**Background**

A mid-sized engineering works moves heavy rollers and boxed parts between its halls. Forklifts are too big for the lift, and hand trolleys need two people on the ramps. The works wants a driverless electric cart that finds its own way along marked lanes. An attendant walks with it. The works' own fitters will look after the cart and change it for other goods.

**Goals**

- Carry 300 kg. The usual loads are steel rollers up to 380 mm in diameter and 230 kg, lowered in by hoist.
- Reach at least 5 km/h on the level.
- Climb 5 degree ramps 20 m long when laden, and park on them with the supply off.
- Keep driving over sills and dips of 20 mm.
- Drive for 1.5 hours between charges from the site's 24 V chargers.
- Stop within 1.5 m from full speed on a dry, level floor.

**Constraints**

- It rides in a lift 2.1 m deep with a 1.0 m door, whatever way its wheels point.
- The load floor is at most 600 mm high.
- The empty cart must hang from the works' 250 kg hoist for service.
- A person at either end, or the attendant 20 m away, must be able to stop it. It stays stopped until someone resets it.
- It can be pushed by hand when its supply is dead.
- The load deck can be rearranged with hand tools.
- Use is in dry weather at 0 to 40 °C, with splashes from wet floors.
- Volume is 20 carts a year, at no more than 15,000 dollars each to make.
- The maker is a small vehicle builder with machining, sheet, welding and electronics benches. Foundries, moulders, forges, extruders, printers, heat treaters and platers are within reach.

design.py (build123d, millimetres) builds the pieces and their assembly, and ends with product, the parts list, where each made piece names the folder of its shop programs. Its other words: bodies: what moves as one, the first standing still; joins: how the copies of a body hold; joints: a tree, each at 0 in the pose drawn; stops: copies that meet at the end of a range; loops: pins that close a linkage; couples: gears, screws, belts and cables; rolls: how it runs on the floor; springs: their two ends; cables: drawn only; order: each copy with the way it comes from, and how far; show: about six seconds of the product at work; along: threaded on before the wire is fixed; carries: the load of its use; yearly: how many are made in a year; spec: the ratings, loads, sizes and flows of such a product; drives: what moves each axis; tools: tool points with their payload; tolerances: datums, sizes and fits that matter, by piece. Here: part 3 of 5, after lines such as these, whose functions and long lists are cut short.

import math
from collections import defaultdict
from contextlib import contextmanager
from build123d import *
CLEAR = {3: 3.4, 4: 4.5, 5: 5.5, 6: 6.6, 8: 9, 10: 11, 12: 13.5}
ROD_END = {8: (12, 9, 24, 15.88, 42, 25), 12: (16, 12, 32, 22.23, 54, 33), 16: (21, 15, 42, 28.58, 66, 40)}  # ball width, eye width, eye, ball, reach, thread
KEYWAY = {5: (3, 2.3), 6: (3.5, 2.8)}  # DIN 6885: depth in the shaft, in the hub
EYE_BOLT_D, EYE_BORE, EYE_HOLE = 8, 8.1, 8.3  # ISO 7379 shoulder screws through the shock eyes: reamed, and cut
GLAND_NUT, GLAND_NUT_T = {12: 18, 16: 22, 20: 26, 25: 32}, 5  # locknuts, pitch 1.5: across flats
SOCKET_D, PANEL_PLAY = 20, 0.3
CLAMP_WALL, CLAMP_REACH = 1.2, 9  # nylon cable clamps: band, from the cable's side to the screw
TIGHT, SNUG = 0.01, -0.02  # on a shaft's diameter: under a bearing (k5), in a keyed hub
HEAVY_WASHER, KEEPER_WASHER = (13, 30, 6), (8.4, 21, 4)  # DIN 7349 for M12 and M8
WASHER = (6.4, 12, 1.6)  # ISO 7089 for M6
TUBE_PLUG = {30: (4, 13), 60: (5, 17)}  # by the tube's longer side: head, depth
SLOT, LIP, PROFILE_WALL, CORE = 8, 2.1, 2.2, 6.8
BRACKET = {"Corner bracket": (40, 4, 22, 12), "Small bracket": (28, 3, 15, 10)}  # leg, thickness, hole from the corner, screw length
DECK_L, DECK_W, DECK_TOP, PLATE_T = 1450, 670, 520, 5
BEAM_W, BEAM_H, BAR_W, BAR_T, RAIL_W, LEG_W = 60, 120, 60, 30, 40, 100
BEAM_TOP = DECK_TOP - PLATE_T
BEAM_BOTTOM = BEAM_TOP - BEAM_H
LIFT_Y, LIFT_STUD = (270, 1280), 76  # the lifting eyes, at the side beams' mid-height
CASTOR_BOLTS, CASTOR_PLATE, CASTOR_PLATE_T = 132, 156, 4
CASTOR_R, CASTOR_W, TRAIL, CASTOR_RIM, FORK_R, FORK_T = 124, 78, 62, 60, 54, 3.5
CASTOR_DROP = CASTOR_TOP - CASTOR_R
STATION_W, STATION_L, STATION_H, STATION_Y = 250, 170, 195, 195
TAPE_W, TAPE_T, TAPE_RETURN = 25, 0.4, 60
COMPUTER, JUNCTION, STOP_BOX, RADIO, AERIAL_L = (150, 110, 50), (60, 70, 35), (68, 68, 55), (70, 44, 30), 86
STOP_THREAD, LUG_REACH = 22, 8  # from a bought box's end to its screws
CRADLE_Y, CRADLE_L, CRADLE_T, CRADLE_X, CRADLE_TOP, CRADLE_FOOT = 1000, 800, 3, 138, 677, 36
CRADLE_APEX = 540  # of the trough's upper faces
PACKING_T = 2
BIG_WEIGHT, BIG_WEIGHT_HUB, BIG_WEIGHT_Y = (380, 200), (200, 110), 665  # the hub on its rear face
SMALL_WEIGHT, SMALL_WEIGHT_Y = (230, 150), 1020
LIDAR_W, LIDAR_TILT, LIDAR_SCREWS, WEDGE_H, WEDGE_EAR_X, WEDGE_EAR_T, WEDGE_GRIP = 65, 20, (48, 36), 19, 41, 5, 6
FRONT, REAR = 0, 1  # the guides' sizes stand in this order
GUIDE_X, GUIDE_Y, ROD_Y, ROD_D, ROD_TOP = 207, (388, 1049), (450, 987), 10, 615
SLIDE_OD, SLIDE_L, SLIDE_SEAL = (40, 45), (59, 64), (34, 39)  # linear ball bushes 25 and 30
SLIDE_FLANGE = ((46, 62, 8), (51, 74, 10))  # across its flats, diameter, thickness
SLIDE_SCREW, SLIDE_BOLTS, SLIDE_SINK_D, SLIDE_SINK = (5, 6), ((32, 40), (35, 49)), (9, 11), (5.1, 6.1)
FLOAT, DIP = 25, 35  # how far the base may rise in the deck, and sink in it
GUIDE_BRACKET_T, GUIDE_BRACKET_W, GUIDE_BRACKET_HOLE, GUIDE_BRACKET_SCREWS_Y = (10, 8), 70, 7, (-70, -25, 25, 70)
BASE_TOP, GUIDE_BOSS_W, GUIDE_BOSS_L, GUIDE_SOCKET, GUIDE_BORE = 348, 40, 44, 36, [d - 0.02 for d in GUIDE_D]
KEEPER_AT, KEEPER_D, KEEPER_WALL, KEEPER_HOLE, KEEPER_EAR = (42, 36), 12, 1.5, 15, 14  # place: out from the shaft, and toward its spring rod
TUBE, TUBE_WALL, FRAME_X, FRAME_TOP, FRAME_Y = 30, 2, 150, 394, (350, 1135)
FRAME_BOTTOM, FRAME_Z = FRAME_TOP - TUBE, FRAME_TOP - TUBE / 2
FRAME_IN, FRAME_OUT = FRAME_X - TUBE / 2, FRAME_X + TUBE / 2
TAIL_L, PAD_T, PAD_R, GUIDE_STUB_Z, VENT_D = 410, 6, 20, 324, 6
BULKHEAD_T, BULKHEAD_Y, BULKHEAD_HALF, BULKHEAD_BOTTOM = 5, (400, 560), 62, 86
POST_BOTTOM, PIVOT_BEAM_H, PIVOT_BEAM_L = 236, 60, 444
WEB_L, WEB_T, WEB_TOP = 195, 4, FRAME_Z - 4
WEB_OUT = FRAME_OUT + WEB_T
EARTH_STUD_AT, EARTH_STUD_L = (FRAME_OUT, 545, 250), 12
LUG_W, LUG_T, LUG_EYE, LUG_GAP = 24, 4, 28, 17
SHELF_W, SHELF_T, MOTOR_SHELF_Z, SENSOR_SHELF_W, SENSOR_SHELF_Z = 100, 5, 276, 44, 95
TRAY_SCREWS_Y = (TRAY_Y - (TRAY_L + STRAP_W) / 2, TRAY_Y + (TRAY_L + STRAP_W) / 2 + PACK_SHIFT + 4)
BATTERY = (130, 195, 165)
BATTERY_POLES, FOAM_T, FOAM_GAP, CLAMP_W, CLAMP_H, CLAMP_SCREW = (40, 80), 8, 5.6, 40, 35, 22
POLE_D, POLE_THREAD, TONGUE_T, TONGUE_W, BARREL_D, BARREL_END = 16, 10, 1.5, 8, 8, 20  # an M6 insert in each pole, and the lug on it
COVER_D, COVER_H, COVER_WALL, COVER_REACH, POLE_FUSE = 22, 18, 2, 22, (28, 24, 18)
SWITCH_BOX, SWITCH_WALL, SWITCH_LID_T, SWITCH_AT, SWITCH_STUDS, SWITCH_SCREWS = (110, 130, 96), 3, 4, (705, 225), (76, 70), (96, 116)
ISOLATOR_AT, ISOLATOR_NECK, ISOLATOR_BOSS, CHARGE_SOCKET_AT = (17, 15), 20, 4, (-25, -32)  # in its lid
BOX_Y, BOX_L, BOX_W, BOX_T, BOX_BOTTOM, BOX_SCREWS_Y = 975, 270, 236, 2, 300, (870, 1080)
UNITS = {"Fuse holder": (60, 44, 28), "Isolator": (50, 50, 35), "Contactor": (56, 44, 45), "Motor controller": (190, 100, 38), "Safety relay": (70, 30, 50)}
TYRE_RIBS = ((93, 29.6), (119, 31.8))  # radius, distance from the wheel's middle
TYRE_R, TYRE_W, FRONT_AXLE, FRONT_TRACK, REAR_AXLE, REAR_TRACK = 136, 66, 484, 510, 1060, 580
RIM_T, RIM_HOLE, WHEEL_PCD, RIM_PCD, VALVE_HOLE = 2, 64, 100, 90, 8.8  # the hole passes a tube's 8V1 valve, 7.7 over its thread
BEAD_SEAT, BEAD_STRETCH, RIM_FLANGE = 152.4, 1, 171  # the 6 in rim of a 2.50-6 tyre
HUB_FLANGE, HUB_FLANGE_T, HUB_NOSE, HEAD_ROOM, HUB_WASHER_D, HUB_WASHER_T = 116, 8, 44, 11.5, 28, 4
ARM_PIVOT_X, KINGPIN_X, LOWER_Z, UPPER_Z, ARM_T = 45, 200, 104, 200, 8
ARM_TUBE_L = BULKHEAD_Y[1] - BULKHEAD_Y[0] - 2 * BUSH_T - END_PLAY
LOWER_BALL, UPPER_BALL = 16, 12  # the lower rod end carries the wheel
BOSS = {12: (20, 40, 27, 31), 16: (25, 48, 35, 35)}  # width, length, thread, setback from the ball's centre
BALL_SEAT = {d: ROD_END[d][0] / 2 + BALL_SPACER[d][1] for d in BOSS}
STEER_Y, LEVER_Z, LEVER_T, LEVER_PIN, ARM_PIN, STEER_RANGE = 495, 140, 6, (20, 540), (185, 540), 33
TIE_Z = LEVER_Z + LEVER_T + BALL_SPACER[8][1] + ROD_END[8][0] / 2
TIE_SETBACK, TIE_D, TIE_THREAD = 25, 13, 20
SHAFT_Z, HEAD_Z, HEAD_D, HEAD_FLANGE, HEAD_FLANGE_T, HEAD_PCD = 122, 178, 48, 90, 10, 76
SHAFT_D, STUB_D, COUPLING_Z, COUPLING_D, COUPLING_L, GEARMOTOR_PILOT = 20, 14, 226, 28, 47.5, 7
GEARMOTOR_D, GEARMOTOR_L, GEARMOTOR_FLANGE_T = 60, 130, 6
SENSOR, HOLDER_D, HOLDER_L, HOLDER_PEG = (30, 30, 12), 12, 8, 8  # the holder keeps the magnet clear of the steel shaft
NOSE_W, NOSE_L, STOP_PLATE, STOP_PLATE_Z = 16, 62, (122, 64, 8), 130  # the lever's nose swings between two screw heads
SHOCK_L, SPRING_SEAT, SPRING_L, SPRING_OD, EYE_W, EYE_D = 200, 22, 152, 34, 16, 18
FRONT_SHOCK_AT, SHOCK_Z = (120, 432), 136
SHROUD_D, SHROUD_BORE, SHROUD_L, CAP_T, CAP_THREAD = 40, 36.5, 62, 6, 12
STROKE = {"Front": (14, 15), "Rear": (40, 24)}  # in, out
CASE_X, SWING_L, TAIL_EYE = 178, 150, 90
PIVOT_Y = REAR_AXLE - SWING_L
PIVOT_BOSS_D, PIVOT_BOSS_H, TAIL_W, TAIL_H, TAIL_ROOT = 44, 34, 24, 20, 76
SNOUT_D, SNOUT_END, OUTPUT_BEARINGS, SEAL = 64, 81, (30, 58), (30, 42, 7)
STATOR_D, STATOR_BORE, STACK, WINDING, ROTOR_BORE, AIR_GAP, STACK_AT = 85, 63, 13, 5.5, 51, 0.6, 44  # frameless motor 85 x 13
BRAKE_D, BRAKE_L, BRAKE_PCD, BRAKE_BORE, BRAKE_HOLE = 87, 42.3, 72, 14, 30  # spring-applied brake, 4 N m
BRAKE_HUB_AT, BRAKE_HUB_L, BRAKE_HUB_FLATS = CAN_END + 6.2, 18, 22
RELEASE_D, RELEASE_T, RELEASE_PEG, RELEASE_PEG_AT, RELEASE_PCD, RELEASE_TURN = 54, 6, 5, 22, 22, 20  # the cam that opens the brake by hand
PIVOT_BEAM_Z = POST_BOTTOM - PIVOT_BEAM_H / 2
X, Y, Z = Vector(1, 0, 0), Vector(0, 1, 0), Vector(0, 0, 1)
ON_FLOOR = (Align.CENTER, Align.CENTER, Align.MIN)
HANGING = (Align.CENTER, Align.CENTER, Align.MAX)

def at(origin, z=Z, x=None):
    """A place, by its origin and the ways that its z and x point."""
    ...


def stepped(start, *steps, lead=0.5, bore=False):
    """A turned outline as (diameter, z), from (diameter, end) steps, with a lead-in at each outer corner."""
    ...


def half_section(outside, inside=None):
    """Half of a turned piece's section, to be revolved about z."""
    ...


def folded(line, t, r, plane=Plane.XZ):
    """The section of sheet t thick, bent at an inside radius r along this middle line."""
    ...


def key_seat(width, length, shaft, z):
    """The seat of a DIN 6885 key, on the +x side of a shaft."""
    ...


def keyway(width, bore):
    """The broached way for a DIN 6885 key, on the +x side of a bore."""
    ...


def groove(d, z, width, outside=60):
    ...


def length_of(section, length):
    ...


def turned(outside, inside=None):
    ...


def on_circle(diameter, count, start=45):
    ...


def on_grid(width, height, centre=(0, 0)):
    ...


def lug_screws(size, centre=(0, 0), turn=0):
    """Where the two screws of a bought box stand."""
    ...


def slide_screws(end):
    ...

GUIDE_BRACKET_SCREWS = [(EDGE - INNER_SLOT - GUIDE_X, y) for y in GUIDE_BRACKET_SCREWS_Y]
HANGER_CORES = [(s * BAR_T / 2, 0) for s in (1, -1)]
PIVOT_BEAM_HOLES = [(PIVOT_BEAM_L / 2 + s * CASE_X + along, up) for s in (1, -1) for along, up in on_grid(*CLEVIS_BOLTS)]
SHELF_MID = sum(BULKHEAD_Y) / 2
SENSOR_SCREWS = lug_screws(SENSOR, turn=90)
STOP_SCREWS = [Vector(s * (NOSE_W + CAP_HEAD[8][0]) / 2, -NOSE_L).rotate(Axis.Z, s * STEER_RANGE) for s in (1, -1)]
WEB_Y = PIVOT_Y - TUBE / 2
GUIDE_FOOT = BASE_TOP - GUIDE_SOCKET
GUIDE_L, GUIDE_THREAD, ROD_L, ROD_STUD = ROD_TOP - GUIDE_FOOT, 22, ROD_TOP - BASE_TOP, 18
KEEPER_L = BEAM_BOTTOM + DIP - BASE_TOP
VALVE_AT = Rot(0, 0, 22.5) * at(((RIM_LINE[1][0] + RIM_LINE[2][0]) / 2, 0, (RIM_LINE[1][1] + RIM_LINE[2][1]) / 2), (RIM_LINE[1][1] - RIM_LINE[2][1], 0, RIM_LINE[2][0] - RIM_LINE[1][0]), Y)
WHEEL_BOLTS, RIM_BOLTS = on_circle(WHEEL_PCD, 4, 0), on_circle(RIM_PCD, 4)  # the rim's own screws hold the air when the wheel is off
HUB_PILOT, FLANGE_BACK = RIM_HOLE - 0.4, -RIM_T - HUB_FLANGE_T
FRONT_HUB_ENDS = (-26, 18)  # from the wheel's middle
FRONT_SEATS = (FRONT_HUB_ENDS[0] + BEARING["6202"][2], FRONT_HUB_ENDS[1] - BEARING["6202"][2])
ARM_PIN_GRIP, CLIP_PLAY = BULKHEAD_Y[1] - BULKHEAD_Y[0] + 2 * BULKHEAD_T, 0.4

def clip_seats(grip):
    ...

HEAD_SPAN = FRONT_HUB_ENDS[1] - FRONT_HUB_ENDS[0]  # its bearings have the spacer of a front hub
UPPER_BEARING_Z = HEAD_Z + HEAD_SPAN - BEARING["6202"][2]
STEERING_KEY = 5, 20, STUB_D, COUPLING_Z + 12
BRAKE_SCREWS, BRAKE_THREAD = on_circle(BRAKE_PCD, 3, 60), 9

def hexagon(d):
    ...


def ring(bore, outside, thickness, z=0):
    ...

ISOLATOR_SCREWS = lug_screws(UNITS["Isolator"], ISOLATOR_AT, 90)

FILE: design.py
def make_switch_lid():
    with BuildPart() as lid:
        with BuildSketch():
            RectangleRounded(*SWITCH_BOX[:2], 6)
            for d, spots in ((CLEAR[4], on_grid(*SWITCH_SCREWS)), (ISOLATOR_NECK + PANEL_PLAY, [ISOLATOR_AT]), (SOCKET_D + PANEL_PLAY, [CHARGE_SOCKET_AT])):
                with Locations(*spots):
                    Circle(d / 2, mode=Mode.SUBTRACT)
        extrude(amount=SWITCH_LID_T)
        with Locations(*[(x, y, -ISOLATOR_BOSS) for x, y in ISOLATOR_SCREWS]):
            Cylinder(5, ISOLATOR_BOSS, align=ON_FLOOR)
            Cylinder(4 / 2, 6, align=ON_FLOOR, mode=Mode.SUBTRACT)  # M4
    return lid.part


def make_panel_nut(d, flats):
    with BuildPart() as nut:
        with BuildSketch():
            RegularPolygon(flats / 2, 6, major_radius=False)
            Circle(d / 2, mode=Mode.SUBTRACT)
        extrude(amount=GLAND_NUT_T)
    return nut.part


SOCKET_BACK = 18


def make_charge_socket():
    with BuildPart() as socket:
        add(turned([(SOCKET_D - 4, -SOCKET_BACK), (SOCKET_D - 4, -10), (SOCKET_D, -10), (SOCKET_D, 0), (SOCKET_D + 6, 0), (SOCKET_D + 6, 3), (SOCKET_D, 3), (SOCKET_D, 12)]))
        with Locations(*[(x, y, 12) for x, y in on_circle(8, 3)]):
            Hole(1.3, 10)
    return socket.part


def make_cable_clamp(d):
    r = d / 2 + CLAMP_WALL
    with BuildPart() as clamp:  # origin under the screw; the cable runs along y
        with BuildSketch(Plane.XZ):
            with Locations((-d / 2 - CLAMP_REACH, r)):
                Circle(r)
                with Locations((0, -r)):
                    Rectangle(d / 2 + CLAMP_REACH + 5.5, 2 * CLAMP_WALL, align=(Align.MIN, Align.MIN))
                Circle(d / 2, mode=Mode.SUBTRACT)
        extrude(amount=5, both=True)
        Hole(5.3 / 2)
    return clamp.part


def make_profile_cap():
    with BuildPart() as cap:
        with BuildSketch():
            RectangleRounded(BAR_W, BAR_T, 3)
        extrude(amount=3)
        with Locations(*HANGER_CORES):
            Cylinder((CORE + 0.08) / 2, 8, align=HANGING)
    return cap.part


def make_tube_plug(width):
    head, depth = TUBE_PLUG[width]
    ribs = [(TUBE_WALL - 0.04, -depth * k / 4.6, 0.9, Mode.ADD) for k in range(1, 5)]
    with BuildPart() as plug:  # the tube's end lies on z = 0
        for inset, z, length, mode in [(0, 0, head, Mode.ADD), (TUBE_WALL + 1.2, -depth, depth, Mode.ADD), *ribs, (TUBE_WALL + 2.8, -depth, depth, Mode.SUBTRACT)]:
            with BuildSketch(Plane.XY.offset(z)):
                RectangleRounded(width - 2 * inset, TUBE - 2 * inset, max(1.5 * TUBE_WALL - inset, 0.5))
            extrude(amount=length, mode=mode)
        fillet(plug.edges().group_by(Axis.Z)[-1], 0.4 * head)
    return plug.part


def make_seal():
    shaft, outside, width = SEAL
    return turned([(outside, 0), (outside, width)], [(shaft + 4, 0), (shaft + 4, 1), (shaft, 2), (shaft, 2.6), (shaft + 2, 5), (shaft + 2, width)])


def tyre(outline, wall, radius, lugs, lug, ribs):
    """An air tyre about z, from half of its outline (radius, z); lug: the gap between two shoulder lugs."""
    with BuildPart() as carcass:
        with BuildSketch(Plane.XZ):
            with BuildLine():
                Spline(*[(r, -z) for r, z in outline[2:]], (radius, 0), *outline[:1:-1])
                Polyline(*[(r, -z) for r, z in outline[2::-1]], *outline[:3])
            make_face()
            with Locations(((outline[0][0] + radius) / 2 - 1, 0)):
                Ellipse((radius - outline[0][0]) / 2 - wall + 1, max(z for _, z in outline) - wall, mode=Mode.SUBTRACT)
            with Locations(*[(radius, z) for z in ribs]):
                Rectangle(7, 2.5, mode=Mode.SUBTRACT)
        revolve(axis=Axis.Z)
        with BuildSketch(Plane.XZ, mode=Mode.PRIVATE) as gap:
            Polygon(*lug, align=None)
        cutter = extrude(gap.sketch, 1.3, both=True, mode=Mode.PRIVATE)
        add([Rot(0, 0, 360 * (k + side / 2) / lugs) * Rot(180 * side, 0, 0) * cutter for k in range(lugs) for side in (0, 1)], mode=Mode.SUBTRACT)
    return carcass.part


def make_base_tyre():
    seat = (BEAD_SEAT - BEAD_STRETCH) / 2
    with BuildPart() as carcass:
        add(tyre([(seat, 23.5), (seat + 3.5, 26.4), (RIM_FLANGE / 2 + 1, 27.6), (104, TYRE_W / 2), (124, 31), (133.5, 22)], 7, TYRE_R, 48,
                 [(140, 14), (132.5, 14), (130, 22), (126, 27.5), (123, 31), (123, 40), (140, 40)], (-13, -4.5, 4.5, 13)))
        with BuildSketch(Plane.XZ):  # the fitting line and the shoulder's rib on each side wall
            with Locations(*[(r, s * z) for r, z in TYRE_RIBS for s in (1, -1)]):
                Rectangle(2, 3)
        revolve(axis=Axis.Z)
    return carcass.part


def make_valve():
    return turned([(11, -3), (11, -RIM_T / 2), (VALVE_HOLE, -RIM_T / 2), (VALVE_HOLE, 3), (7, 10), (7, 14), (7.7, 14), (7.7, 22)])


def make_castor_tyre():
    return tyre([(CASTOR_RIM - 10, 25), (CASTOR_RIM - 9, 26), (CASTOR_RIM + 1, 28), (86, CASTOR_W / 2), (108, 33), (120, 18)], 8, CASTOR_R, 34,
                [(130, 12), (118.5, 12), (116, 18), (107, 29), (96, 36), (96, 45), (130, 45)], (-6, 6))


def make_castor_rim():
    half = [(CASTOR_RIM - 10, 25), (CASTOR_RIM - 9, 26), (CASTOR_RIM, 27.8), (CASTOR_RIM, 30), (CASTOR_RIM - 11, 28.5), (CASTOR_RIM - 14, 8), (CASTOR_RIM - 17, 4), (24, 4), (23, 37), (10.05, 37)]
    with BuildPart() as rim:
        with BuildSketch(Plane.XZ):
            Polygon(*[(r, -z) for r, z in half[::-1]], *half, align=None)
        revolve(axis=Axis.Z)
        with Locations(*on_circle(68, 4)):
            add(Pos(0, 0, -10) * length_of(hexagon(8), 20))  # the rim's bolts
    return rim.part


def make_castor_plate():
    with BuildPart() as plate:
        with BuildSketch():
            RectangleRounded(CASTOR_PLATE, CASTOR_PLATE, 12)
            with Locations(*on_grid(CASTOR_BOLTS, CASTOR_BOLTS)):
                Circle(CLEAR[10] / 2, mode=Mode.SUBTRACT)
        extrude(amount=-CASTOR_PLATE_T)
        revolve(half_section([(20, -22), (40, -22), (40, -17.6), (20.01, -17.6), (20.01, -13.9), (100, -13.9), (106, -8), (106, -CASTOR_PLATE_T)]), Axis.Z)  # upper race and king pin
    return plate.part


def make_castor_fork():
    top, axle = -14, (TRAIL, -CASTOR_DROP)
    with BuildPart() as fork:  # the wheel trails along +y
        for inset, z, mode in ((0, top, Mode.ADD), (FORK_T, top - FORK_T, Mode.SUBTRACT)):
            with BuildSketch(Plane.XY.offset(z)):
                Circle(FORK_R - inset)
                Rectangle(2 * (FORK_R - inset), 110, align=(Align.CENTER, Align.MIN))
            extrude(amount=-180, mode=mode)
            if mode == Mode.ADD:
                fillet(fork.edges().group_by(Axis.Z)[-1].filter_by_position(Axis.Y, -60, 100), 7)
        with BuildSketch(Plane.YZ) as side:
            Polygon((-60, 0), (-60, -32), (-32, -36), (TRAIL - 16, axle[1] - 26), (TRAIL + 33, axle[1] - 26), (TRAIL - 3, 0), align=None)
            fillet(side.vertices().group_by(Axis.Y)[0], 24)
        extrude(amount=70, both=True, mode=Mode.INTERSECT)
        for s in (1, -1):  # a pressed rib on each leg, and the axle bolt's head and nut
            with BuildSketch(Plane.YZ.offset(s * FORK_R)) as rib:
                Polygon((TRAIL - 44, -30), (TRAIL - 18, axle[1] + 17), (TRAIL + 14, axle[1] + 17), (TRAIL - 9, -30), align=None)
                fillet(rib.vertices(), 12)
            extrude(amount=2 * s, taper=60)
            with Locations(at((s * FORK_R, *axle), s * X)):
                add(length_of(hexagon(12), 9))
        with Locations(at((0, *axle), X)):
            add(turned([(28, 1 - FORK_R), (28, -37.2), (20, -37.2), (20, 37.2), (28, 37.2), (28, FORK_R - 1)]))
        with Locations((0, 0, top)):
            Hole(10.05, 10)
    return fork.part


PISTON = (74, 80)


def make_damper_body(end):
    with BuildPart() as body:  # origin in the lower eye
        Cylinder(EYE_D / 2, EYE_W, rotation=(90, 0, 0))
        revolve(half_section([(12, 5), (12, SPRING_SEAT - 4), (38, SPRING_SEAT - 4), (38, SPRING_SEAT), (20, SPRING_SEAT), (20, 110)],
                             [(0, 5), (0, PISTON[0] - STROKE[end][0]), (15, PISTON[0] - STROKE[end][0]), (15, PISTON[1] + STROKE[end][1]), (8.1, PISTON[1] + STROKE[end][1]), (8.1, 110)]), Axis.Z)
        Cylinder(EYE_BORE / 2, EYE_W, rotation=(90, 0, 0), mode=Mode.SUBTRACT)
    return body.part


ROD_TIP = SPRING_SEAT + SPRING_L + CAP_THREAD - 2


def make_damper_rod():
    collar = SPRING_SEAT + SPRING_L
    return turned([(14.9, PISTON[0]), (14.9, PISTON[1]), (8, PISTON[1]), (8, collar - 5), (14, collar - 5), (14, collar), (8, collar), (8, ROD_TIP)])


def make_stator():
    with BuildPart() as stator:
        add(ring(STATOR_BORE, STATOR_D, STACK))
        with PolarLocations(STATOR_BORE / 2, 18):
            Box(3, 2, 3 * STACK, mode=Mode.SUBTRACT)
    return stator.part


def make_windings():
    with BuildPart() as windings:
        add(ring(STATOR_BORE + 2.6, STATOR_D - 4.4, WINDING, -WINDING))
        with Locations((0, 0, -WINDING)):
            with PolarLocations(STATOR_BORE / 2 + 5, 18):
                Box(14, 1, 1.5 * WINDING, mode=Mode.SUBTRACT)
    return windings.part


def make_hall_board():
    with BuildPart() as board:
        add(ring(STATOR_BORE + 0.8, STATOR_D - 7, 1.2))
        Box(STATOR_D, STATOR_D, 4, align=(Align.MIN, Align.CENTER, Align.CENTER), mode=Mode.SUBTRACT)
    return board.part


def make_rotor():
    with BuildPart() as rotor:
        add(ring(ROTOR_BORE, STATOR_BORE - 2 * AIR_GAP, STACK + 4))
        with PolarLocations(STATOR_BORE / 2 - AIR_GAP, 20):
            Box(5, 0.5, 3 * STACK, mode=Mode.SUBTRACT)
    return rotor.part


def make_brake_body():
    with BuildPart() as body:  # flange, sleeves and coil body
        add(ring(BRAKE_HOLE, BRAKE_D, 6))
        add(ring(BRAKE_HOLE, BRAKE_D, BRAKE_L - 17.2, 17.2))
        with Locations(*BRAKE_SCREWS):
            Cylinder(4, BRAKE_L, align=ON_FLOOR)
            Hole(4.3 / 2)
        with Locations((-RELEASE_PEG_AT, 0, BRAKE_L)):
            Cylinder(RELEASE_PEG / 2, RELEASE_T - 1, align=ON_FLOOR)
    return body.part


def make_brake_plate():
    with BuildPart() as plate:
        add(ring(BRAKE_HOLE, BRAKE_D - 1, 5, 12.2))
        with Locations(*BRAKE_SCREWS):
            Hole(4.1)
    return plate.part


def make_brake_seal():
    return ring(BRAKE_D, BRAKE_D + 3, 20, 2)  # a rubber band over the linings and the air gap


def make_brake_disc():
    with BuildPart() as disc:
        with BuildSketch():
            Circle(31)
            RegularPolygon(BRAKE_HUB_FLATS / 2 + 0.03, 6, major_radius=False, mode=Mode.SUBTRACT)
        extrude(amount=5.8)
    return disc.part


def make_brake_hub():
    with BuildPart() as hub:
        with BuildSketch():
            RegularPolygon(BRAKE_HUB_FLATS / 2, 6, major_radius=False)
            Circle(BRAKE_BORE / 2, mode=Mode.SUBTRACT)
            add(keyway(5, BRAKE_BORE), mode=Mode.SUBTRACT)
        extrude(amount=BRAKE_HUB_L)
    return hub.part


RELEASE_SCREWS, RELEASE_THREAD = on_circle(RELEASE_PCD, 2, 0), 8


def make_brake_cam():
    """The left-hand cam. With the stop peg on its +x the brake holds; at the slot's other end it is latched open."""
    with BuildPart() as cam:  # its spigot closes the brake's bore
        revolve(half_section([(BRAKE_HOLE - 0.06, -10), (BRAKE_HOLE - 0.06, 0), (RELEASE_D, 0), (RELEASE_D, RELEASE_T)]), Axis.Z)
        with BuildSketch():
            SlotArc(CenterArc((0, 0), RELEASE_PEG_AT, 0, RELEASE_TURN, mode=Mode.PRIVATE), RELEASE_PEG + 0.06)
        extrude(amount=RELEASE_T, mode=Mode.SUBTRACT)
        with Locations(*[(x, y, RELEASE_T) for x, y in RELEASE_SCREWS]):
            Hole(5 / 2, RELEASE_THREAD)  # M5
    return cam.part


def make_right_brake_cam():
    with BuildPart() as cam:  # the two brakes face each other, so this one opens the other way round
        add(mirror(make_brake_cam(), Plane.XZ, mode=Mode.PRIVATE))
    return cam.part


def make_gear_motor():
    with BuildPart() as case:  # the flange lies on z = 0, the shaft points down
        revolve(half_section([(34.9, -GEARMOTOR_PILOT), (34.9, 0), (HEAD_FLANGE, 0), (HEAD_FLANGE, GEARMOTOR_FLANGE_T), (GEARMOTOR_D, GEARMOTOR_FLANGE_T), (GEARMOTOR_D, 58),
                              (GEARMOTOR_D - 6, 60), (GEARMOTOR_D - 6, GEARMOTOR_L - 3), (GEARMOTOR_D - 12, GEARMOTOR_L)], [(STUB_D + 0.1, -GEARMOTOR_PILOT), (STUB_D + 0.1, 20), (0, 20), (0, GEARMOTOR_L)]), Axis.Z)
        with Locations(*on_circle(HEAD_PCD, 4)):
            Hole(CLEAR[6] / 2)
    return case.part


def make_gear_motor_shaft():
    with BuildPart() as shaft:
        add(turned([(STUB_D + SNUG, -30), (STUB_D + SNUG, 19.9)]))
        add(key_seat(5, 20, STUB_D, -19))
    return shaft.part


def lugged_box(size, screw, lug_t):
    """The case of a bought unit, with a screw lug at each end."""
    with BuildPart() as case:
        with BuildSketch():
            RectangleRounded(size[0], size[1], 3)
        extrude(amount=size[2])
        chamfer(case.edges().group_by(Axis.Z)[-1], 1)
        with BuildSketch():
            SlotCenterToCenter(size[0] + 2 * LUG_REACH, 12)
            with Locations(*lug_screws(size)):
                Circle(CLEAR[screw] / 2, mode=Mode.SUBTRACT)
        extrude(amount=lug_t)
    return case.part


UNIT_LUG_T, STUD_D, STUD_H, HEADER_D, HEADER_SINK = 3, 10, 8, 12, 6
# The terminals of each unit: x, y and, where it is a keyed header and no stud, its width
TERMINALS = {"Fuse holder": {"in": (-20, 12), "main": (0, 12), "branch in": (20, 12), "charger": (-20, -12), "branches": (20, -12)},
             "Isolator": {"in": (-13, 0), "out": (13, 0)},
             "Contactor": {"in": (-16, -6), "out": (16, -6), "coil": (0, 14, 16)},
             "Motor controller": {"plus": (40, -38), "minus": (-50, -38), "left motor": (70, 10, 34), "right motor": (-70, 10, 34), "control": (0, 34, 20), "torque off": (30, 34, 14)},
             "Safety relay": {"loops": (-26, 0, 12), "reset": (-13, 0, 12), "torque off": (0, 0, 12), "feed": (13, 0, 12), "board": (26, 0, 12)}}


def make_box_unit(name):
    size = UNITS[name]
    with BuildPart() as unit:
        add(lugged_box(size, 4, UNIT_LUG_T))
        for x, y, *width in TERMINALS[name].values():
            with Locations((x, y, size[2])):
                if width:
                    Box(*width, HEADER_D, STUD_H, align=ON_FLOOR)
                else:
                    Cylinder(STUD_D / 2, STUD_H, align=ON_FLOOR)
            if width:
                with BuildSketch(Plane.XY.offset(size[2] + STUD_H)):
                    with Locations((x, y)):
                        Trapezoid(width[0] - 2, HEADER_D - 2, 80)
                extrude(amount=-HEADER_SINK, mode=Mode.SUBTRACT)
        if name == "Isolator":
            Cylinder(ISOLATOR_NECK / 2, 14, align=HANGING)
            Box(ISOLATOR_NECK - 1, 5, 32, align=HANGING)  # its key
    return unit.part


def make_radio_stop():
    with BuildPart() as radio:
        add(lugged_box(RADIO, 5, 5))
        with Locations((RADIO[0] / 2 - 14, 0, RADIO[2])):
            add(turned([(12, 0), (12, 12), (9, 14), (7, AERIAL_L - 2), (4, AERIAL_L)]))  # its aerial
    return radio.part


def lead_socket(d):
    return ring(d - 3, d, 5, -1)  # a lead's plug in its socket


JUNCTION_SOCKETS = {"base": (-15, 20), "bus": (-15, -18), "rear stop": (15, 12)}  # x and y from the box's middle, as it hangs


def make_junction_box():
    with BuildPart() as box:
        add(lugged_box(JUNCTION, 5, UNIT_LUG_T))
        with Locations(*[(x, -y, JUNCTION[2]) for x, y in JUNCTION_SOCKETS.values()], at((-JUNCTION[0] / 2, -22, 26), -X)):
            add(lead_socket(15))
    return box.part


def make_battery():
    with BuildPart() as battery:
        Box(*BATTERY, align=ON_FLOOR)
        chamfer(battery.edges(), 3)
        with Locations(*[(BATTERY_POLES[0], s * BATTERY_POLES[1], BATTERY[2]) for s in (1, -1)]):
            Cylinder(POLE_D / 2, STUD_H, align=ON_FLOOR)
        with Locations(*[(BATTERY_POLES[0], s * BATTERY_POLES[1], BATTERY[2] + STUD_H) for s in (1, -1)]):
            Hole(6 / 2, POLE_THREAD)  # M6
    return battery.part


def pole_tongue(reach):
    """What is screwed onto a pole: origin on the pole's top, the lead toward +x."""
    with BuildSketch() as tongue:
        Circle(POLE_D / 2 - 1)
        Rectangle(reach, TONGUE_W, align=(Align.MIN, Align.CENTER))
        Circle(CLEAR[6] / 2, mode=Mode.SUBTRACT)
    return tongue.sketch


def make_pole_lug():
    with BuildPart() as lug:
        extrude(pole_tongue(BARREL_END / 2), TONGUE_T)
        with Locations(at((BARREL_END / 2 - 1, 0, TONGUE_T), X)):
            Cylinder(BARREL_D / 2 + 0.2, BARREL_END / 2 + 1, align=ON_FLOOR)
    return lug.part


def make_pole_fuse():
    with BuildPart() as fuse:  # its insulated body lies on the battery
        with Locations((COVER_REACH, 0, -STUD_H)):
            Box(*POLE_FUSE, align=(Align.MIN, Align.CENTER, Align.MIN))
        chamfer(fuse.edges().group_by(Axis.Z)[-1], 2)
        extrude(pole_tongue(COVER_REACH), TONGUE_T)
    return fuse.part


def make_pole_cover():
    tunnel = BARREL_D + 1
    with BuildPart() as cover:  # it grips the pole, and its spout reaches over the lug
        with BuildSketch(Plane.XY.offset(-STUD_H)):
            Circle(COVER_D / 2)
            Rectangle(COVER_REACH, tunnel + 2 * COVER_WALL, align=(Align.MIN, Align.CENTER))
        extrude(amount=COVER_H)
        fillet(cover.edges().group_by(Axis.Z)[-1], 1)
        with BuildSketch(Plane.XY.offset(-STUD_H)):
            Circle(POLE_D / 2 - 0.1)
            Rectangle(COVER_REACH, tunnel, align=(Align.MIN, Align.CENTER))
        extrude(amount=COVER_H - COVER_WALL, mode=Mode.SUBTRACT)
    return cover.part


COMPUTER_SOCKETS_X = (-17, -30)


def make_computer():
    with BuildPart() as computer:
        add(lugged_box(COMPUTER, 5, UNIT_LUG_T))
        with Locations((0, 0, COMPUTER[2])):
            with GridLocations(9, 1, 15, 1):
                Box(5, COMPUTER[1], 16, mode=Mode.SUBTRACT)  # fins
        with Locations(*[at((x, COMPUTER[1] / 2, 26), Y) for x in COMPUTER_SOCKETS_X], at((COMPUTER[0] / 2, -24, 34), X)):
            add(lead_socket(12))
    return computer.part


def make_stop_box():
    with BuildPart() as box:
        add(lugged_box(STOP_BOX, 5, 5))
        with Locations((0, 0, STOP_BOX[2])):
            Hole(STOP_THREAD / 2, 12)
    return box.part


def make_stop_button():
    return turned([(STOP_THREAD, -10), (STOP_THREAD, 0), (28, 0), (28, 12), (20, 14), (20, 22), (40, 24), (40, 32), (30, 37)])


def make_reset_button():
    return turned([(STOP_THREAD, -10), (STOP_THREAD, 0), (29, 0), (29, 10), (27, 12), (24, 12), (24, 10.5), (22, 11)])  # flush in its collar


def make_lidar_body():
    with BuildPart() as body:
        Box(LIDAR_W, LIDAR_W, 30, align=ON_FLOOR)
        chamfer(body.edges().group_by(Axis.Z)[-1], 8)
        with Locations(*[(s * LIDAR_W / 2, (k - 3.5) * 7.2, 18) for s in (1, -1) for k in range(8)]):
            Box(13, 3.6, 28, mode=Mode.SUBTRACT)  # cooling fins
        revolve(half_section([(51, 28), (50, 35), (45, 39)]), Axis.Z)
        with Locations(*on_grid(*LIDAR_SCREWS)):
            Cylinder(3 / 2, 5, align=ON_FLOOR, mode=Mode.SUBTRACT)  # M3
    return body.part


def make_lidar_dome():
    with BuildPart() as dome:
        Sphere(21, arc_size1=0, align=None)
    return dome.part


LIDAR_PLUG_L = 58


def make_lidar_plug():
    return turned([(13, 0), (13, 6), (16, 6), (16, LIDAR_PLUG_L - 10), (10, LIDAR_PLUG_L)])


def make_power_station():
    with BuildPart() as station:
        Box(STATION_W, STATION_L, STATION_H, align=ON_FLOOR)
        fillet(station.edges().filter_by(Axis.Y), 18)
        fillet(station.faces().filter_by(Axis.Y).edges(), 8)
        with Locations((0, 0, STATION_H - 26)):  # seam under the folded handle
            Box(STATION_W + 2, STATION_L + 2, 2, mode=Mode.SUBTRACT)
            Box(STATION_W - 5, STATION_L - 5, 2)
        for s in (1, -1):  # each face rolls in toward that seam
            with BuildSketch(Plane.YZ):
                Polygon((s * STATION_L / 2, STATION_H - 37), (s * STATION_L / 2, STATION_H - 27), (s * (STATION_L / 2 - 2.5), STATION_H - 27), align=None)
            extrude(amount=STATION_W, both=True, mode=Mode.SUBTRACT)
        with BuildSketch(Plane.XY.offset(STATION_H)):
            RectangleRounded(STATION_W - 70, STATION_L - 50, 14)
        extrude(amount=-12, mode=Mode.SUBTRACT)
        with BuildSketch(Plane.XZ.offset(STATION_L / 2)):
            with Locations((-6, 72)):
                RectangleRounded(106, 84, 6)  # the rating plate's recess
        extrude(amount=-1, mode=Mode.SUBTRACT)
        with Locations(*[(s * STATION_W / 2, 0, 50 + 12 * k) for s in (1, -1) for k in range(9)]):
            Box(6, 90, 5, mode=Mode.SUBTRACT)  # vents
    return station.part


DECK_GEAR = {"Mains adapter": ((76, 490), (70, 90, 34)), "Router": ((50, 400), (70, 54, 30)), "Lidar splitter": ((146, 385), (44, 84, 42))}  # place, size


def make_deck_gear(name):
    size = DECK_GEAR[name][1]
    with BuildPart() as unit:
        Box(*size, align=ON_FLOOR)
        fillet(unit.edges(), 15 if name == "Lidar splitter" else 4)
        if name == "Lidar splitter":
            with Locations(at((0, 2 - size[1] / 2, size[2] / 2), -Y)):
                add(turned([(22, 0), (22, 14), (14, 16), (14, 26)]))  # its gland
            with BuildSketch(Plane.XZ.offset(size[1] / 2 - 22)):  # the band round its wrap
                with Locations((0, size[2] / 2 + 0.6)):
                    RectangleRounded(size[0] + 2.4, size[2] + 1.2, 16)
            extrude(amount=3, both=True)
    return unit.part


def make_edge_tape():
    with BuildPart() as tape:  # origin on the deck's front top edge
        with Locations((0, -TAPE_T, TAPE_T)):
            Box(DECK_W + 2 * TAPE_T, TAPE_RETURN, TAPE_W, align=(Align.CENTER, Align.MIN, Align.MAX))
        Box(DECK_W, TAPE_RETURN, TAPE_W, align=(Align.CENTER, Align.MIN, Align.MAX), mode=Mode.SUBTRACT)
        with Locations((0, TAPE_W, 0)):
            Box(DECK_W - 2 * TAPE_W, TAPE_RETURN, 4, align=(Align.CENTER, Align.MIN, Align.CENTER), mode=Mode.SUBTRACT)
    return tape.part


def make_packing(length):
    mid, reach = PACKING_T / math.sqrt(2), CRADLE_TOP - CRADLE_APEX + 4
    with BuildPart() as packing:  # origin at the trough's apex
        extrude(folded([(-reach, mid + reach), (0, mid), (reach, mid + reach)], PACKING_T, 6), length / 2, both=True)
    return packing.part


def weight(outline, size):
    """A steel drum about z, with a seat for its eye bolt on +y."""
    with BuildPart() as drum:
        revolve(half_section(outline), Axis.Z)
        with Locations(at((0, size[0] / 2 - 2, size[1] / 2), Y)):
            Cylinder(21, 5, align=ON_FLOOR, mode=Mode.SUBTRACT)
            Cylinder(20 / 2, 36, align=HANGING, mode=Mode.SUBTRACT)  # M20
    return drum.part


def make_big_weight():
    with BuildPart() as drum:
        add(weight(stepped(0, BIG_WEIGHT, (BIG_WEIGHT_HUB[0], BIG_WEIGHT[1] + BIG_WEIGHT_HUB[1]), lead=3), BIG_WEIGHT))
        with Locations(Rot(0, 0, 58)):
            Box(BIG_WEIGHT[0], 6, 8, align=(Align.MIN, Align.CENTER, Align.CENTER), mode=Mode.SUBTRACT)  # a saw cut in its face
    return drum.part


def make_small_weight():
    with BuildPart() as drum:
        add(weight(stepped(0, SMALL_WEIGHT, lead=6), SMALL_WEIGHT))
        add(groove(SMALL_WEIGHT[0] - 6, SMALL_WEIGHT[1] - 55, 5, SMALL_WEIGHT[0] + 2), mode=Mode.SUBTRACT)
    return drum.part


def make_lifting_eye():
    with BuildPart() as eye:  # its seat lies on z = 0, and its ring hangs toward +x
        add(turned([(8, -LIFT_STUD), (8, 0), (30, 0), (30, 21)]))
        with Locations((27, 0, 15)):
            Torus(17, 4)
    return eye.part


def make_eye_bolt():
    with BuildPart() as bolt:  # DIN 580 M20
        revolve(half_section([(20, -30), (20, 0), (40, 0), (38, 12), (26, 18)]), Axis.Z)
        with Locations(at((0, 0, 42), Y)):
            Torus(25, 7)
    return bolt.part


# ================================================================ where each copy stands, in the order of assembly
SIDES = (("left", 1), ("right", -1))
BRAKES = {"left": "Brake", "right": "Right brake"}  # a left-hand and a right-hand release: either lever is lifted to free its wheel
places, bodies, joins, groups, bench, profiles = defaultdict(list), defaultdict(list, base=[]), [], [], [[]], {}
joints, loops, couples, stops, springs, drives, wheels = [], [], [], [], [], [], []


def xyz(v):
    return [round(c, 3) + 0 for c in Vector(v)]

def way_of(place):
    return place.z_axis.direction


def copy(piece, place, body):
    places[piece].append(place)
    bodies[body].append(name := f"{piece}-{len(places[piece])}")
    return name


def put(names, way=None, travel=40):
    bench[-1].append({"put": names, "from": xyz(way), "travel": travel} if way is not None and bench[-1] else {"put": names})
    return bench[-1][-1]


def join(name, how, *others):
    joins.extend([name, other, how] for other in others)


def fit(piece, place, body, way=None, travel=40, **joined):
    """One copy, which comes in along its own z unless a way is given."""
    put([name := copy(piece, place, body)], way_of(place) if way is None else way, travel)
    for how, others in joined.items():
        join(name, how, *([others] if isinstance(others, str) else others))
    return name


def fit_all(piece, spots, body, travel=40):
    """Copies that come in side by side."""
    put(names := [copy(piece, place, body) for place in spots], way_of(spots[0]), travel)
    return list(names)


def screws(kind, d, length, spots, body, travel=None):
    return fit_all(f"{kind} screw M{d}x{length}", spots, body, travel or length + 4)


def lock_nuts(d, spots, body, travel=20):
    return fit_all(f"Lock nut M{d}", spots, body, travel)


def over(spots, z, way=Z, frame=Location()):
    return [frame * at((x, y, z), way) for x, y in spots]


@contextmanager
def aside(name, way=None, travel=40):
    """What is built on the bench first, and then goes in as one."""
    bench.append([])
    yield
    groups.append({"group": name, "steps": bench.pop()})
    put(["@" + name], way, travel)


def profile(piece, place, length, way, travel=60):
    name = copy(piece, place, "deck")
    profiles[name] = {"step": put([name], way, travel), "axis": way_of(place), "length": length, "nuts": []}
    return name


def slot_screws(kind, d, length, spots, normal, grip):
    """Screws through a piece this thick into slot nuts, which are slid into their profiles beforehand. spots: (profile, point on its face)."""
    for name, point in spots:
        host = profiles[name]
        if not host["nuts"]:
            groups.insert(0, {"group": f"{name} with nuts", "steps": [{"put": [name]}, {"put": host["nuts"], "from": xyz(host["axis"]), "travel": host["length"]}]})
            host["step"]["put"] = [f"@{name} with nuts"]
        host["nuts"].append(copy(f"Slot nut M{d}", at(Vector(point) - normal * LIP, normal, host["axis"]), "deck"))
    return screws(kind, d, length, [at(Vector(point) + normal * grip, normal) for _, point in spots], "deck", length + 24)


def washered_screws(length, spots, normal, grip):
    """M6 screws into slot nuts, each with a washer under its head."""
    fit_all("Washer M6", [at(Vector(point) + normal * grip, normal) for _, point in spots], "deck", 10)
    slot_screws("Cap", 6, length, spots, normal, grip + WASHER[2])


def bracket(corner, first, along_first, second, along_second, piece="Corner bracket"):
    _, t, hole, length = BRACKET[piece]
    fit(piece, at(corner, along_second, along_first), "deck", along_first + along_second, 30)
    slot_screws("Cap", 6, length, [(first, Vector(corner) + along_first * hole)], along_second, t)
    slot_screws("Cap", 6, length, [(second, Vector(corner) + along_second * hole)], along_first, t)


def bearing(size, place, inner_body, outer_body, way, travel, shaft=None, seat=None):
    rings = [copy(f"Bearing {size} inner", place, inner_body), copy(f"Bearing {size} outer", place, outer_body)]
    put(rings, way, travel)
    joins.extend([name, host, "press"] for name, host in zip(rings, (shaft, seat)) if host)
    return rings


def key(frame, size, body):
    width, length, shaft, z = size
    return fit(f"Key {width}x{length}", frame * at((shaft / 2 - KEYWAY[width][0], 0, z), X, Z), body, travel=10)


def joint(name, kind, on, point, axis, **more):
    joints.append({"name": name, "type": kind, "on": on, "moves": more.pop("moves", name), "at": xyz(point), "axis": xyz(axis), **more})


def lugs(eye, axis, foot, body, host):
    for out in (axis, -axis):
        fit("Lug", at(Vector(eye) + out * (LUG_GAP / 2), out, out.cross(foot)), body, -foot, weld=host)


def pivot(piece, head, out, grip):
    """A pin through its cheeks, and its clips."""
    place = at(head, out, Z)
    pin = fit(piece, place, "base", travel=grip + 10)
    for z in clip_seats(grip):
        fit("Pin clip", place * Pos(0, 0, z), "base", -Z, 20, snap=pin)


def eye_bolt(eye, out, grip, body):
    end = Vector(eye) - out * (grip / 2)
    fit(f"Shoulder screw 8x{grip}", at(end, out), body, travel=grip + 14)
    lock_nuts(6, [at(end, -out)], body, 11.5)


def swing(reach, rise, shorter):
    """The angle by which an arm swings when its shock unit gets so much shorter. The lower eye stands at (reach, rise) from the pivot."""
    low, top = math.hypot(reach, rise), math.hypot(reach, rise + SHOCK_L)
    between = lambda length: math.degrees(math.acos((low**2 + top**2 - length**2) / (2 * low * top)))
    return round(between(SHOCK_L) - between(SHOCK_L - shorter), 2)


def lean(reach, rise, angle):
    """The angle by which a shock unit turns on its arm when that swings so far."""
    upward = Vector(reach, rise + SHOCK_L) - Vector(reach, rise).rotate(Axis.Z, angle)
    return round(math.degrees(math.atan2(-upward.X, upward.Y)) - angle, 2)


def shock_unit(side, end, arm, eye, axis, way, reach, rise):
    """Damper, spring and cap between an arm and the frame. The damper's stroke sets the arm's range."""
    name, place = f"{side} {end.lower()} damper", at(eye, Z, axis.cross(Z))
    seat, top = Vector(eye) + Z * SPRING_SEAT, Vector(eye) + Z * SHOCK_L
    with aside(name, way, 150):
        put(pair := [copy(f"{end} damper body", place, name), copy(f"{end} damper rod", place, f"{name} rod")])
        spring = fit(f"{end} spring", Pos(seat), name, travel=SPRING_L + 20)
        fit("Shock cap", place * Pos(0, 0, SPRING_SEAT + SPRING_L), f"{name} rod", travel=SHROUD_L + 20)
    if end == "Front":  # it goes in aslant, under the guide's cheek
        bench[-1][-1] = {"put": [f"@{name}"], "turn": {"at": xyz(top), "axis": xyz(Z.cross(-way)), "angle": 30}, "path": [xyz(way * 30 - Z * 52), xyz(way * 200)]}
    eye_bolt(eye, -axis if end == "Front" else axis, 25 if end == "Front" else 2 * TAIL_H, arm)
    eye_bolt(top, axis, 25, "base")
    ends, hinge = [swing(reach, rise, -STROKE[end][1]), swing(reach, rise, STROKE[end][0])], next(j for j in joints if j["name"] == arm)
    hinge["range"] = ends
    joint(name, "hinge", arm, eye, hinge["axis"], range=sorted(lean(reach, rise, angle) for angle in ends))
    joint(f"{name} rod", "slide", name, seat, -Z, range=[-STROKE[end][1], STROKE[end][0]])
    loops.append({"between": [f"{name} rod", "base"], "at": xyz(top), "axis": xyz(axis)})
    springs.append({"copy": spring, "from": [name, xyz(seat)], "to": [f"{name} rod", xyz(seat + Z * SPRING_L)]})
    stops.extend({"joint": arm, "at": angle, "between": pair} for angle in ends)


def rod_end(d, ball, out, setback, eye_body, ball_body):
    """A rod end with its jam nut; the ball's bore stands upright."""
    place = at(ball, out, Z.cross(out))
    with aside(f"rod end {len(places[f'Rod end M{d} eye']) + 1} M{d}", out, 40):
        put([copy(f"Rod end M{d} eye", place, eye_body), copy(f"Rod end M{d} ball", place, ball_body)])
        fit(f"Thin nut M{d}", place * Pos(0, 0, -setback), eye_body, -out)


def ball_spacer(d, ball, side, body, way):
    fit(f"Ball spacer {d}", at(Vector(ball) + side * (ROD_END[d][0] / 2), side), body, way, 12 if way.Z else 30)


def wheel_studs(hub_place, body):
    screws("Hex", 8, 25, over(WHEEL_BOLTS, FLANGE_BACK, -Z, hub_place), body)


def base_wheel(name, centre, out, roll):
    place = at(centre, out, Y) * Rot(0, 0, roll)
    with aside(f"{name} with tyre", out, 80):
        inner = fit("Rim half", place * Rot(180, 0, 0), name)
        tyre = fit("Base tyre", place, name, travel=80, press=inner)
        with aside(f"{name} outer rim", out, 50):
            outer = fit("Rim half", place, name)
            fit("Tyre valve", place * VALVE_AT, name, -way_of(place * VALVE_AT), 26, press=outer)  # it is part of the inner tube
        screws("Cap", 6, 12, over(RIM_BOLTS, -RIM_T, -Z, place), name)
        fit_all("Rim nut", over(RIM_BOLTS, RIM_T, frame=place), name, 12)
    lock_nuts(8, over(WHEEL_BOLTS, RIM_T, frame=place), name)
    wheels.append([name, tyre])


def guide_piece(name, end):
    return f"Rear {name.lower()}" if end == REAR else name


def weld_frame():
    rails = {1: fit("Frame rail", at((FRAME_X, FRAME_Y[0], FRAME_Z), Y), "base")}
    cross = fit("Shock tube", at((-FRAME_IN, FRONT_SHOCK_AT[1], FRAME_Z), X), "base", -X, weld=rails[1])
    rails[-1] = fit("Frame rail", at((-FRAME_X, FRAME_Y[0], FRAME_Z), Y), "base", -X, weld=cross)
    tail = fit("Tail tube", at((-TAIL_L / 2, FRAME_Y[1] + TUBE / 2, FRAME_Z), X), "base", Y, weld=rails.values())
    front = fit("Bulkhead", at((0, BULKHEAD_Y[0], 0), -Y), "base", -Z, weld=rails.values())
    shelves = [fit(piece, Pos(0, STEER_Y, z), "base", Y, weld=front) for piece, z in (("Motor shelf", MOTOR_SHELF_Z), ("Sensor shelf", SENSOR_SHELF_Z))]
    fit("Steering stop", Pos(0, STEER_Y, STOP_PLATE_Z), "base", Y, weld=front)
    rear = fit("Bulkhead", at((0, BULKHEAD_Y[1] + BULKHEAD_T, 0), -Y), "base", Y, weld=[*rails.values(), *shelves])
    posts = {}
    for _, s in SIDES:
        post = fit("Frame post", Pos(s * FRAME_X, BULKHEAD_Y[1] - TUBE / 2, POST_BOTTOM), "base", -Z, weld=[rails[s], rear])
        posts[s] = fit("Frame post", Pos(s * FRAME_X, PIVOT_Y, POST_BOTTOM), "base", -Z, weld=rails[s])
        if s > 0:
            fit("Earth stud", at(EARTH_STUD_AT, X), "base", weld=post)
    beam = fit("Pivot beam", beam_place := at((-PIVOT_BEAM_L / 2, PIVOT_Y, PIVOT_BEAM_Z), X, Y), "base", -Z, weld=posts.values())
    for along, up in PIVOT_BEAM_HOLES:
        fit("Crush sleeve", beam_place * at((TUBE / 2, up, along), X), "base", weld=beam)
    for _, s in SIDES:
        for y in TRAY_SCREWS_Y + BOX_SCREWS_Y:
            fit("Crush sleeve", Pos(s * FRAME_X, y, FRAME_TOP), "base", weld=rails[s])
        side = s * (FRAME_OUT + WEB_T / 2)
        cheek = fit("Guide cheek", at((side, GUIDE_Y[0], 0), X, Y), "base", s * X, weld=[rails[s], front])
        web = fit("Frame web", at((side, WEB_Y, POST_BOTTOM), X, Y), "base", s * X, weld=[rails[s], beam])
        fit("Frame rib", at((s * FRAME_OUT, GUIDE_Y[1] + (TUBE - WEB_T) / 2, FRAME_BOTTOM), s * Y, -s * X), "base", -Z, weld=[rails[s], web])
        for end, y, e, plate in zip((FRONT, REAR), GUIDE_Y, (1, -1), (cheek, web)):
            stub = fit("Guide stub", at((s * WEB_OUT, y, GUIDE_STUB_Z), s * X), "base", weld=plate)
            boss = fit(guide_piece("Guide boss", end), Pos(s * GUIDE_X, y, BASE_TOP), "base", s * X, weld=stub)
            fit("Guide pad", at((s * GUIDE_X, y, BASE_TOP - PAD_T * (s * e > 0)), s * e * Z, s * X), "base", s * X, weld=[plate, boss])
        lugs((s * FRONT_SHOCK_AT[0], FRONT_SHOCK_AT[1], SHOCK_Z + SHOCK_L), Y, Z, "base", cross)
        lugs((s * CASE_X, REAR_AXLE + TAIL_EYE, SHOCK_Z + SHOCK_L), X, Z, "base", tail)
    for _, s in SIDES:
        fit("Tube plug 30", at((s * FRAME_X, FRAME_Y[0], FRAME_Z), -Y), "base", travel=20, press=rails[s])
        fit("Tube plug 30", at((s * TAIL_L / 2, FRAME_Y[1] + TUBE / 2, FRAME_Z), s * X), "base", travel=20, press=tail)
        fit("Tube plug 60", at((s * PIVOT_BEAM_L / 2, PIVOT_Y, PIVOT_BEAM_Z), s * X, Z), "base", travel=20, press=beam)


def guide_bracket_place(s, end):
    return Pos(s * GUIDE_X, GUIDE_Y[end], BEAM_BOTTOM - GUIDE_BRACKET_T[end]) * Rot(0, 0, 90 - 90 * s)


def fit_guides():
    for n, (_, s) in enumerate(SIDES, 1):
        for end, guide_y, rod_y in zip((FRONT, REAR), GUIDE_Y, ROD_Y):
            k = len(places["Spring rod"]) + 1
            fit(guide_piece("Guide shaft", end), Pos(s * GUIDE_X, guide_y, GUIDE_FOOT), "base", press=f"{guide_piece('Guide boss', end)}-{n}")
            screws("Cap", 12, 25, [at((s * GUIDE_X, guide_y, BASE_TOP - GUIDE_BOSS_L), -Z)], "base")
            fit("Spring rod", foot := Pos(s * GUIDE_X, rod_y, BASE_TOP), "base")
            lock_nuts(8, [at((s * GUIDE_X, rod_y, BASE_TOP - PAD_T), -Z)], "base")
            fit("Stop sleeve", foot, "base", travel=ROD_L + 10, rests=f"Guide pad-{k}")
            spring = fit("Load spring" if end == REAR else "Front load spring", foot, "base", travel=ROD_L + 10)
            springs.append({"copy": spring, "from": ["base", xyz(foot.position)], "to": ["deck", [s * GUIDE_X, rod_y, BEAM_TOP]]})


def thread_on_brackets():
    for side, s in SIDES:
        for end, name, y, e in zip((FRONT, REAR), ("front", "rear"), GUIDE_Y, (1, -1)):
            with aside(f"{side} {name} guide bracket", Z, GUIDE_L):
                plate = fit(guide_piece("Guide bracket", end), place := guide_bracket_place(s, end), "deck")
                fit(guide_piece("Slide bush", end), place, "deck", -Z, SLIDE_L[end])
                screws("Cap", SLIDE_SCREW[end], 12, over(on_grid(*SLIDE_BOLTS[end]), SLIDE_SINK[end] - SLIDE_FLANGE[end][2], -Z, place), "deck")
            foot = Vector(s * (GUIDE_X + KEEPER_AT[0]), y + e * KEEPER_AT[1], BASE_TOP)
            fit("Keeper sleeve", Pos(foot), "base", travel=KEEPER_L)
            washer = fit("Keeper washer", Pos(foot + Z * KEEPER_L), "base")
            screws("Cap", 8, 110, [Pos(foot + Z * (KEEPER_L + KEEPER_WASHER[2]))], "base")
            lock_nuts(8, [at(foot - Z * PAD_T, -Z)], "base")
            stops.append({"joint": "deck", "at": DIP, "between": [plate, washer]})


def fasten_guides(sides):
    """The deck's wide holes pass over the shafts. Each bush then finds its shaft, and is screwed fast where it stands."""
    for end, y, t, length in zip((FRONT, REAR), GUIDE_Y, GUIDE_BRACKET_T, (8, 10)):
        put([copy(guide_piece("Slide bush", end), at((s * GUIDE_X, y, DECK_TOP), -Z), "deck") for _, s in SIDES], Z, ROD_TOP - DECK_TOP + SLIDE_L[end])
        screws("Cap", SLIDE_SCREW[end], length, over(slide_screws(end), DECK_TOP + SLIDE_FLANGE[end][2] - SLIDE_SINK[end]), "deck")
        for _, s in SIDES:
            slot_screws("Cap", 6, t + 6, [(sides[s], spot.position) for spot in over(GUIDE_BRACKET_SCREWS, t, frame=guide_bracket_place(s, end))], -Z, t)


def tie_pins(s):
    return [Vector(s * x, y, TIE_Z) for x, y in (LEVER_PIN, ARM_PIN)]


def tie_bolt(pin, body):
    ball_spacer(8, pin, Z, body, Z)
    screws("Cap", 8, 40, [Pos(pin.X, pin.Y, 2 * TIE_Z - LEVER_Z - LEVER_T)], body)
    lock_nuts(8, [at((pin.X, pin.Y, LEVER_Z), -Z)], body)


def fit_steering():
    column = Pos(0, STEER_Y, 0)
    fit("Angle sensor", column * Pos(0, 0, SENSOR_SHELF_Z + SHELF_T) * Rot(0, 0, 90), "base", X, 100)
    screws("Cap", 4, 8, over(SENSOR_SCREWS, SENSOR_SHELF_Z + SHELF_T + UNIT_LUG_T, frame=column), "base")
    with aside("steering column", X, 260):
        head = fit("Steering head", column, "base")
        bearing("6202", column * Pos(0, 0, HEAD_Z), "steering", "base", -Z, 20, seat=head)
        fit("Hub spacer", column * Pos(0, 0, HEAD_Z - FRONT_HUB_ENDS[0]), "steering", travel=95)
        bearing("6202", column * Pos(0, 0, UPPER_BEARING_Z), "steering", "base", Z, 80, seat=head)
        with aside("steering shaft", -Z, 80):
            shaft = fit("Steering shaft", column, "steering")
            lever = fit("Steering lever", column * Pos(0, 0, LEVER_Z), "steering", -Z, weld=shaft)
            holder = fit("Magnet holder", column * Pos(0, 0, SHAFT_Z), "steering", -Z, 15, glue=shaft)
            fit("Magnet", column * Pos(0, 0, SHAFT_Z - HOLDER_L), "steering", -Z, 10, glue=holder)  # magnetised across its diameter
        fit("Circlip 15", column * Pos(0, 0, HEAD_Z + HEAD_SPAN), "steering", travel=70, snap=shaft)
        put([copy("Key 5x20", column * at((STUB_D / 2 - KEYWAY[5][0], 0, STEERING_KEY[3]), X, Z), "steering")])["path"] = [[4, 0, 0], [0, 0, 60]]
        fit("Coupling", column * Pos(0, 0, COUPLING_Z), "steering", travel=60)
    bench[-1][-1] = {"put": ["@steering column"], "path": [[0, -15, 0], [260, 0, 0]]}
    for (_, s), spot in zip(SIDES, STOP_SCREWS):
        put([head := copy("Cap screw M8x10", column * Pos(spot.X, spot.Y, STOP_PLATE_Z + STOP_PLATE[2]), "base")])["path"] = [[0, 0, 14], [s * 200, 0, 0]]
        stops.append({"joint": "steering", "at": s * STEER_RANGE, "between": [lever, head]})  # the controller halts 2 degrees short
    for side, s in SIDES:
        inner, outer = tie_pins(s)
        ball_spacer(8, inner, -Z, "steering", Z)
        with aside(tie := f"{side} tie rod", s * X, 220):
            fit("Tie rod", at(inner + X * (s * TIE_SETBACK), s * X), tie)
            rod_end(8, inner, -s * X, TIE_SETBACK, tie, "steering")
            rod_end(8, outer, s * X, TIE_SETBACK, tie, f"{side} upright")
        tie_bolt(inner, "steering")
    flange = column * Pos(0, 0, MOTOR_SHELF_Z + SHELF_T)
    put(motor := [copy("Steering motor", flange, "base"), copy("Steering motor shaft", flange, "steering")], Z, 160)
    screws("Cap", 6, 20, over(on_circle(HEAD_PCD, 4), GEARMOTOR_FLANGE_T, frame=flange), "base")
    joint("steering", "hinge", "base", (0, STEER_Y, LEVER_Z), Z, range=[-STEER_RANGE, STEER_RANGE])
    drives.append({"joint": "steering", "by": motor, "rated": 20, "peak": 35, "speed": 60})


def wishbone_on_frame(piece, boss, d, name, s, z, upright):
    ball, tube_start = Vector(s * KINGPIN_X, FRONT_AXLE, z), Vector(s * ARM_PIVOT_X, SHELF_MID - ARM_TUBE_L / 2, z)
    with aside(name, s * X, 200):
        plate = fit(piece, at((s * ARM_PIVOT_X, FRONT_AXLE, z), s * Z, s * X), name)
        tube = fit("Arm tube", at(tube_start, Y), name, -s * X, weld=plate)
        fit(boss, at(ball - X * (s * BOSS[d][3]), s * X), name, travel=50, weld=plate)
        if piece == "Lower arm":
            lugs((s * FRONT_SHOCK_AT[0], FRONT_SHOCK_AT[1], SHOCK_Z), Y, -Z, name, plate)
        for end in (at(tube_start, -Y), at(tube_start + Y * ARM_TUBE_L, Y)):
            fit("Bush", end, name, travel=20, press=tube)
        rod_end(d, ball, s * X, BOSS[d][3], name, upright)
    pivot("Arm pin", (s * ARM_PIVOT_X, BULKHEAD_Y[0] - BULKHEAD_T, z), -Y, ARM_PIN_GRIP)
    return ball


def fit_front_corner(side, s):
    lower, upper, upright, tie, wheel = (f"{side} {part}" for part in ("lower arm", "upper arm", "upright", "tie rod", "front wheel"))
    out, centre = s * X, Vector(s * FRONT_TRACK / 2, FRONT_AXLE, TYRE_R)
    hub_place = at(centre, out, Y) * Rot(0, 0, 28)
    low = wishbone_on_frame("Lower arm", "Lower boss", LOWER_BALL, lower, s, LOWER_Z, upright)
    ball_spacer(LOWER_BALL, low, Z, upright, Z)
    with aside(upright, out, 80):
        post = fit("Upright", Pos(low + Z * BALL_SEAT[LOWER_BALL]), upright)
        fit("Stub axle", hub_place, upright, weld=post)
        fit("Steering arm", at((s * KINGPIN_X, FRONT_AXLE, LEVER_Z + LEVER_T / 2), s * Z, out), upright, Y, weld=post)
    ball_spacer(LOWER_BALL, low, -Z, upright, -Z)
    screws("Cap", LOWER_BALL, 50, [at(low - Z * BALL_SEAT[LOWER_BALL], -Z)], upright)
    pins = tie_pins(s)
    ball_spacer(8, pins[1], -Z, upright, out)
    tie_bolt(pins[1], upright)
    high = wishbone_on_frame("Upper arm", "Arm boss", UPPER_BALL, upper, s, UPPER_Z, upright)
    ball_spacer(UPPER_BALL, high, -Z, upright, out)
    ball_spacer(UPPER_BALL, high, Z, upright, Z)
    screws("Cap", UPPER_BALL, 40, [Pos(high + Z * BALL_SEAT[UPPER_BALL])], upright)
    joint(lower, "hinge", "base", (s * ARM_PIVOT_X, FRONT_AXLE, LOWER_Z), -s * Y)
    shock_unit(side, "Front", lower, (s * FRONT_SHOCK_AT[0], FRONT_SHOCK_AT[1], SHOCK_Z), Y, out, FRONT_SHOCK_AT[0] - ARM_PIVOT_X, SHOCK_Z - LOWER_Z)
    with aside(f"{side} front hub", out, 60):
        hub = fit("Front hub", hub_place, wheel)
        wheel_studs(hub_place, wheel)
        bearing("6202", hub_place * Pos(0, 0, FRONT_HUB_ENDS[0]), upright, wheel, -out, 20, seat=hub)
        fit("Hub spacer", hub_place, upright)
        bearing("6202", hub_place * Pos(0, 0, FRONT_SEATS[1]), upright, wheel, out, 20, seat=hub)
    fit("Hub washer", hub_place * Pos(0, 0, FRONT_HUB_ENDS[1]), upright, travel=10)
    screws("Hex", 8, 20, [hub_place * Pos(0, 0, FRONT_HUB_ENDS[1] + HUB_WASHER_T)], upright)
    base_wheel(wheel, centre, out, 118)
    joint(upper, "hinge", "base", (s * ARM_PIVOT_X, FRONT_AXLE, UPPER_Z), -s * Y)
    joint(upright, "ball", lower, low, Z)
    joint(tie, "ball", "steering", pins[0], Z)
    joint(wheel, "hinge", upright, centre, X)
    loops.extend([{"between": [upright, upper], "type": "ball", "at": xyz(high), "axis": xyz(Z)}, {"between": [tie, upright], "type": "ball", "at": xyz(pins[1]), "axis": xyz(Z)}])
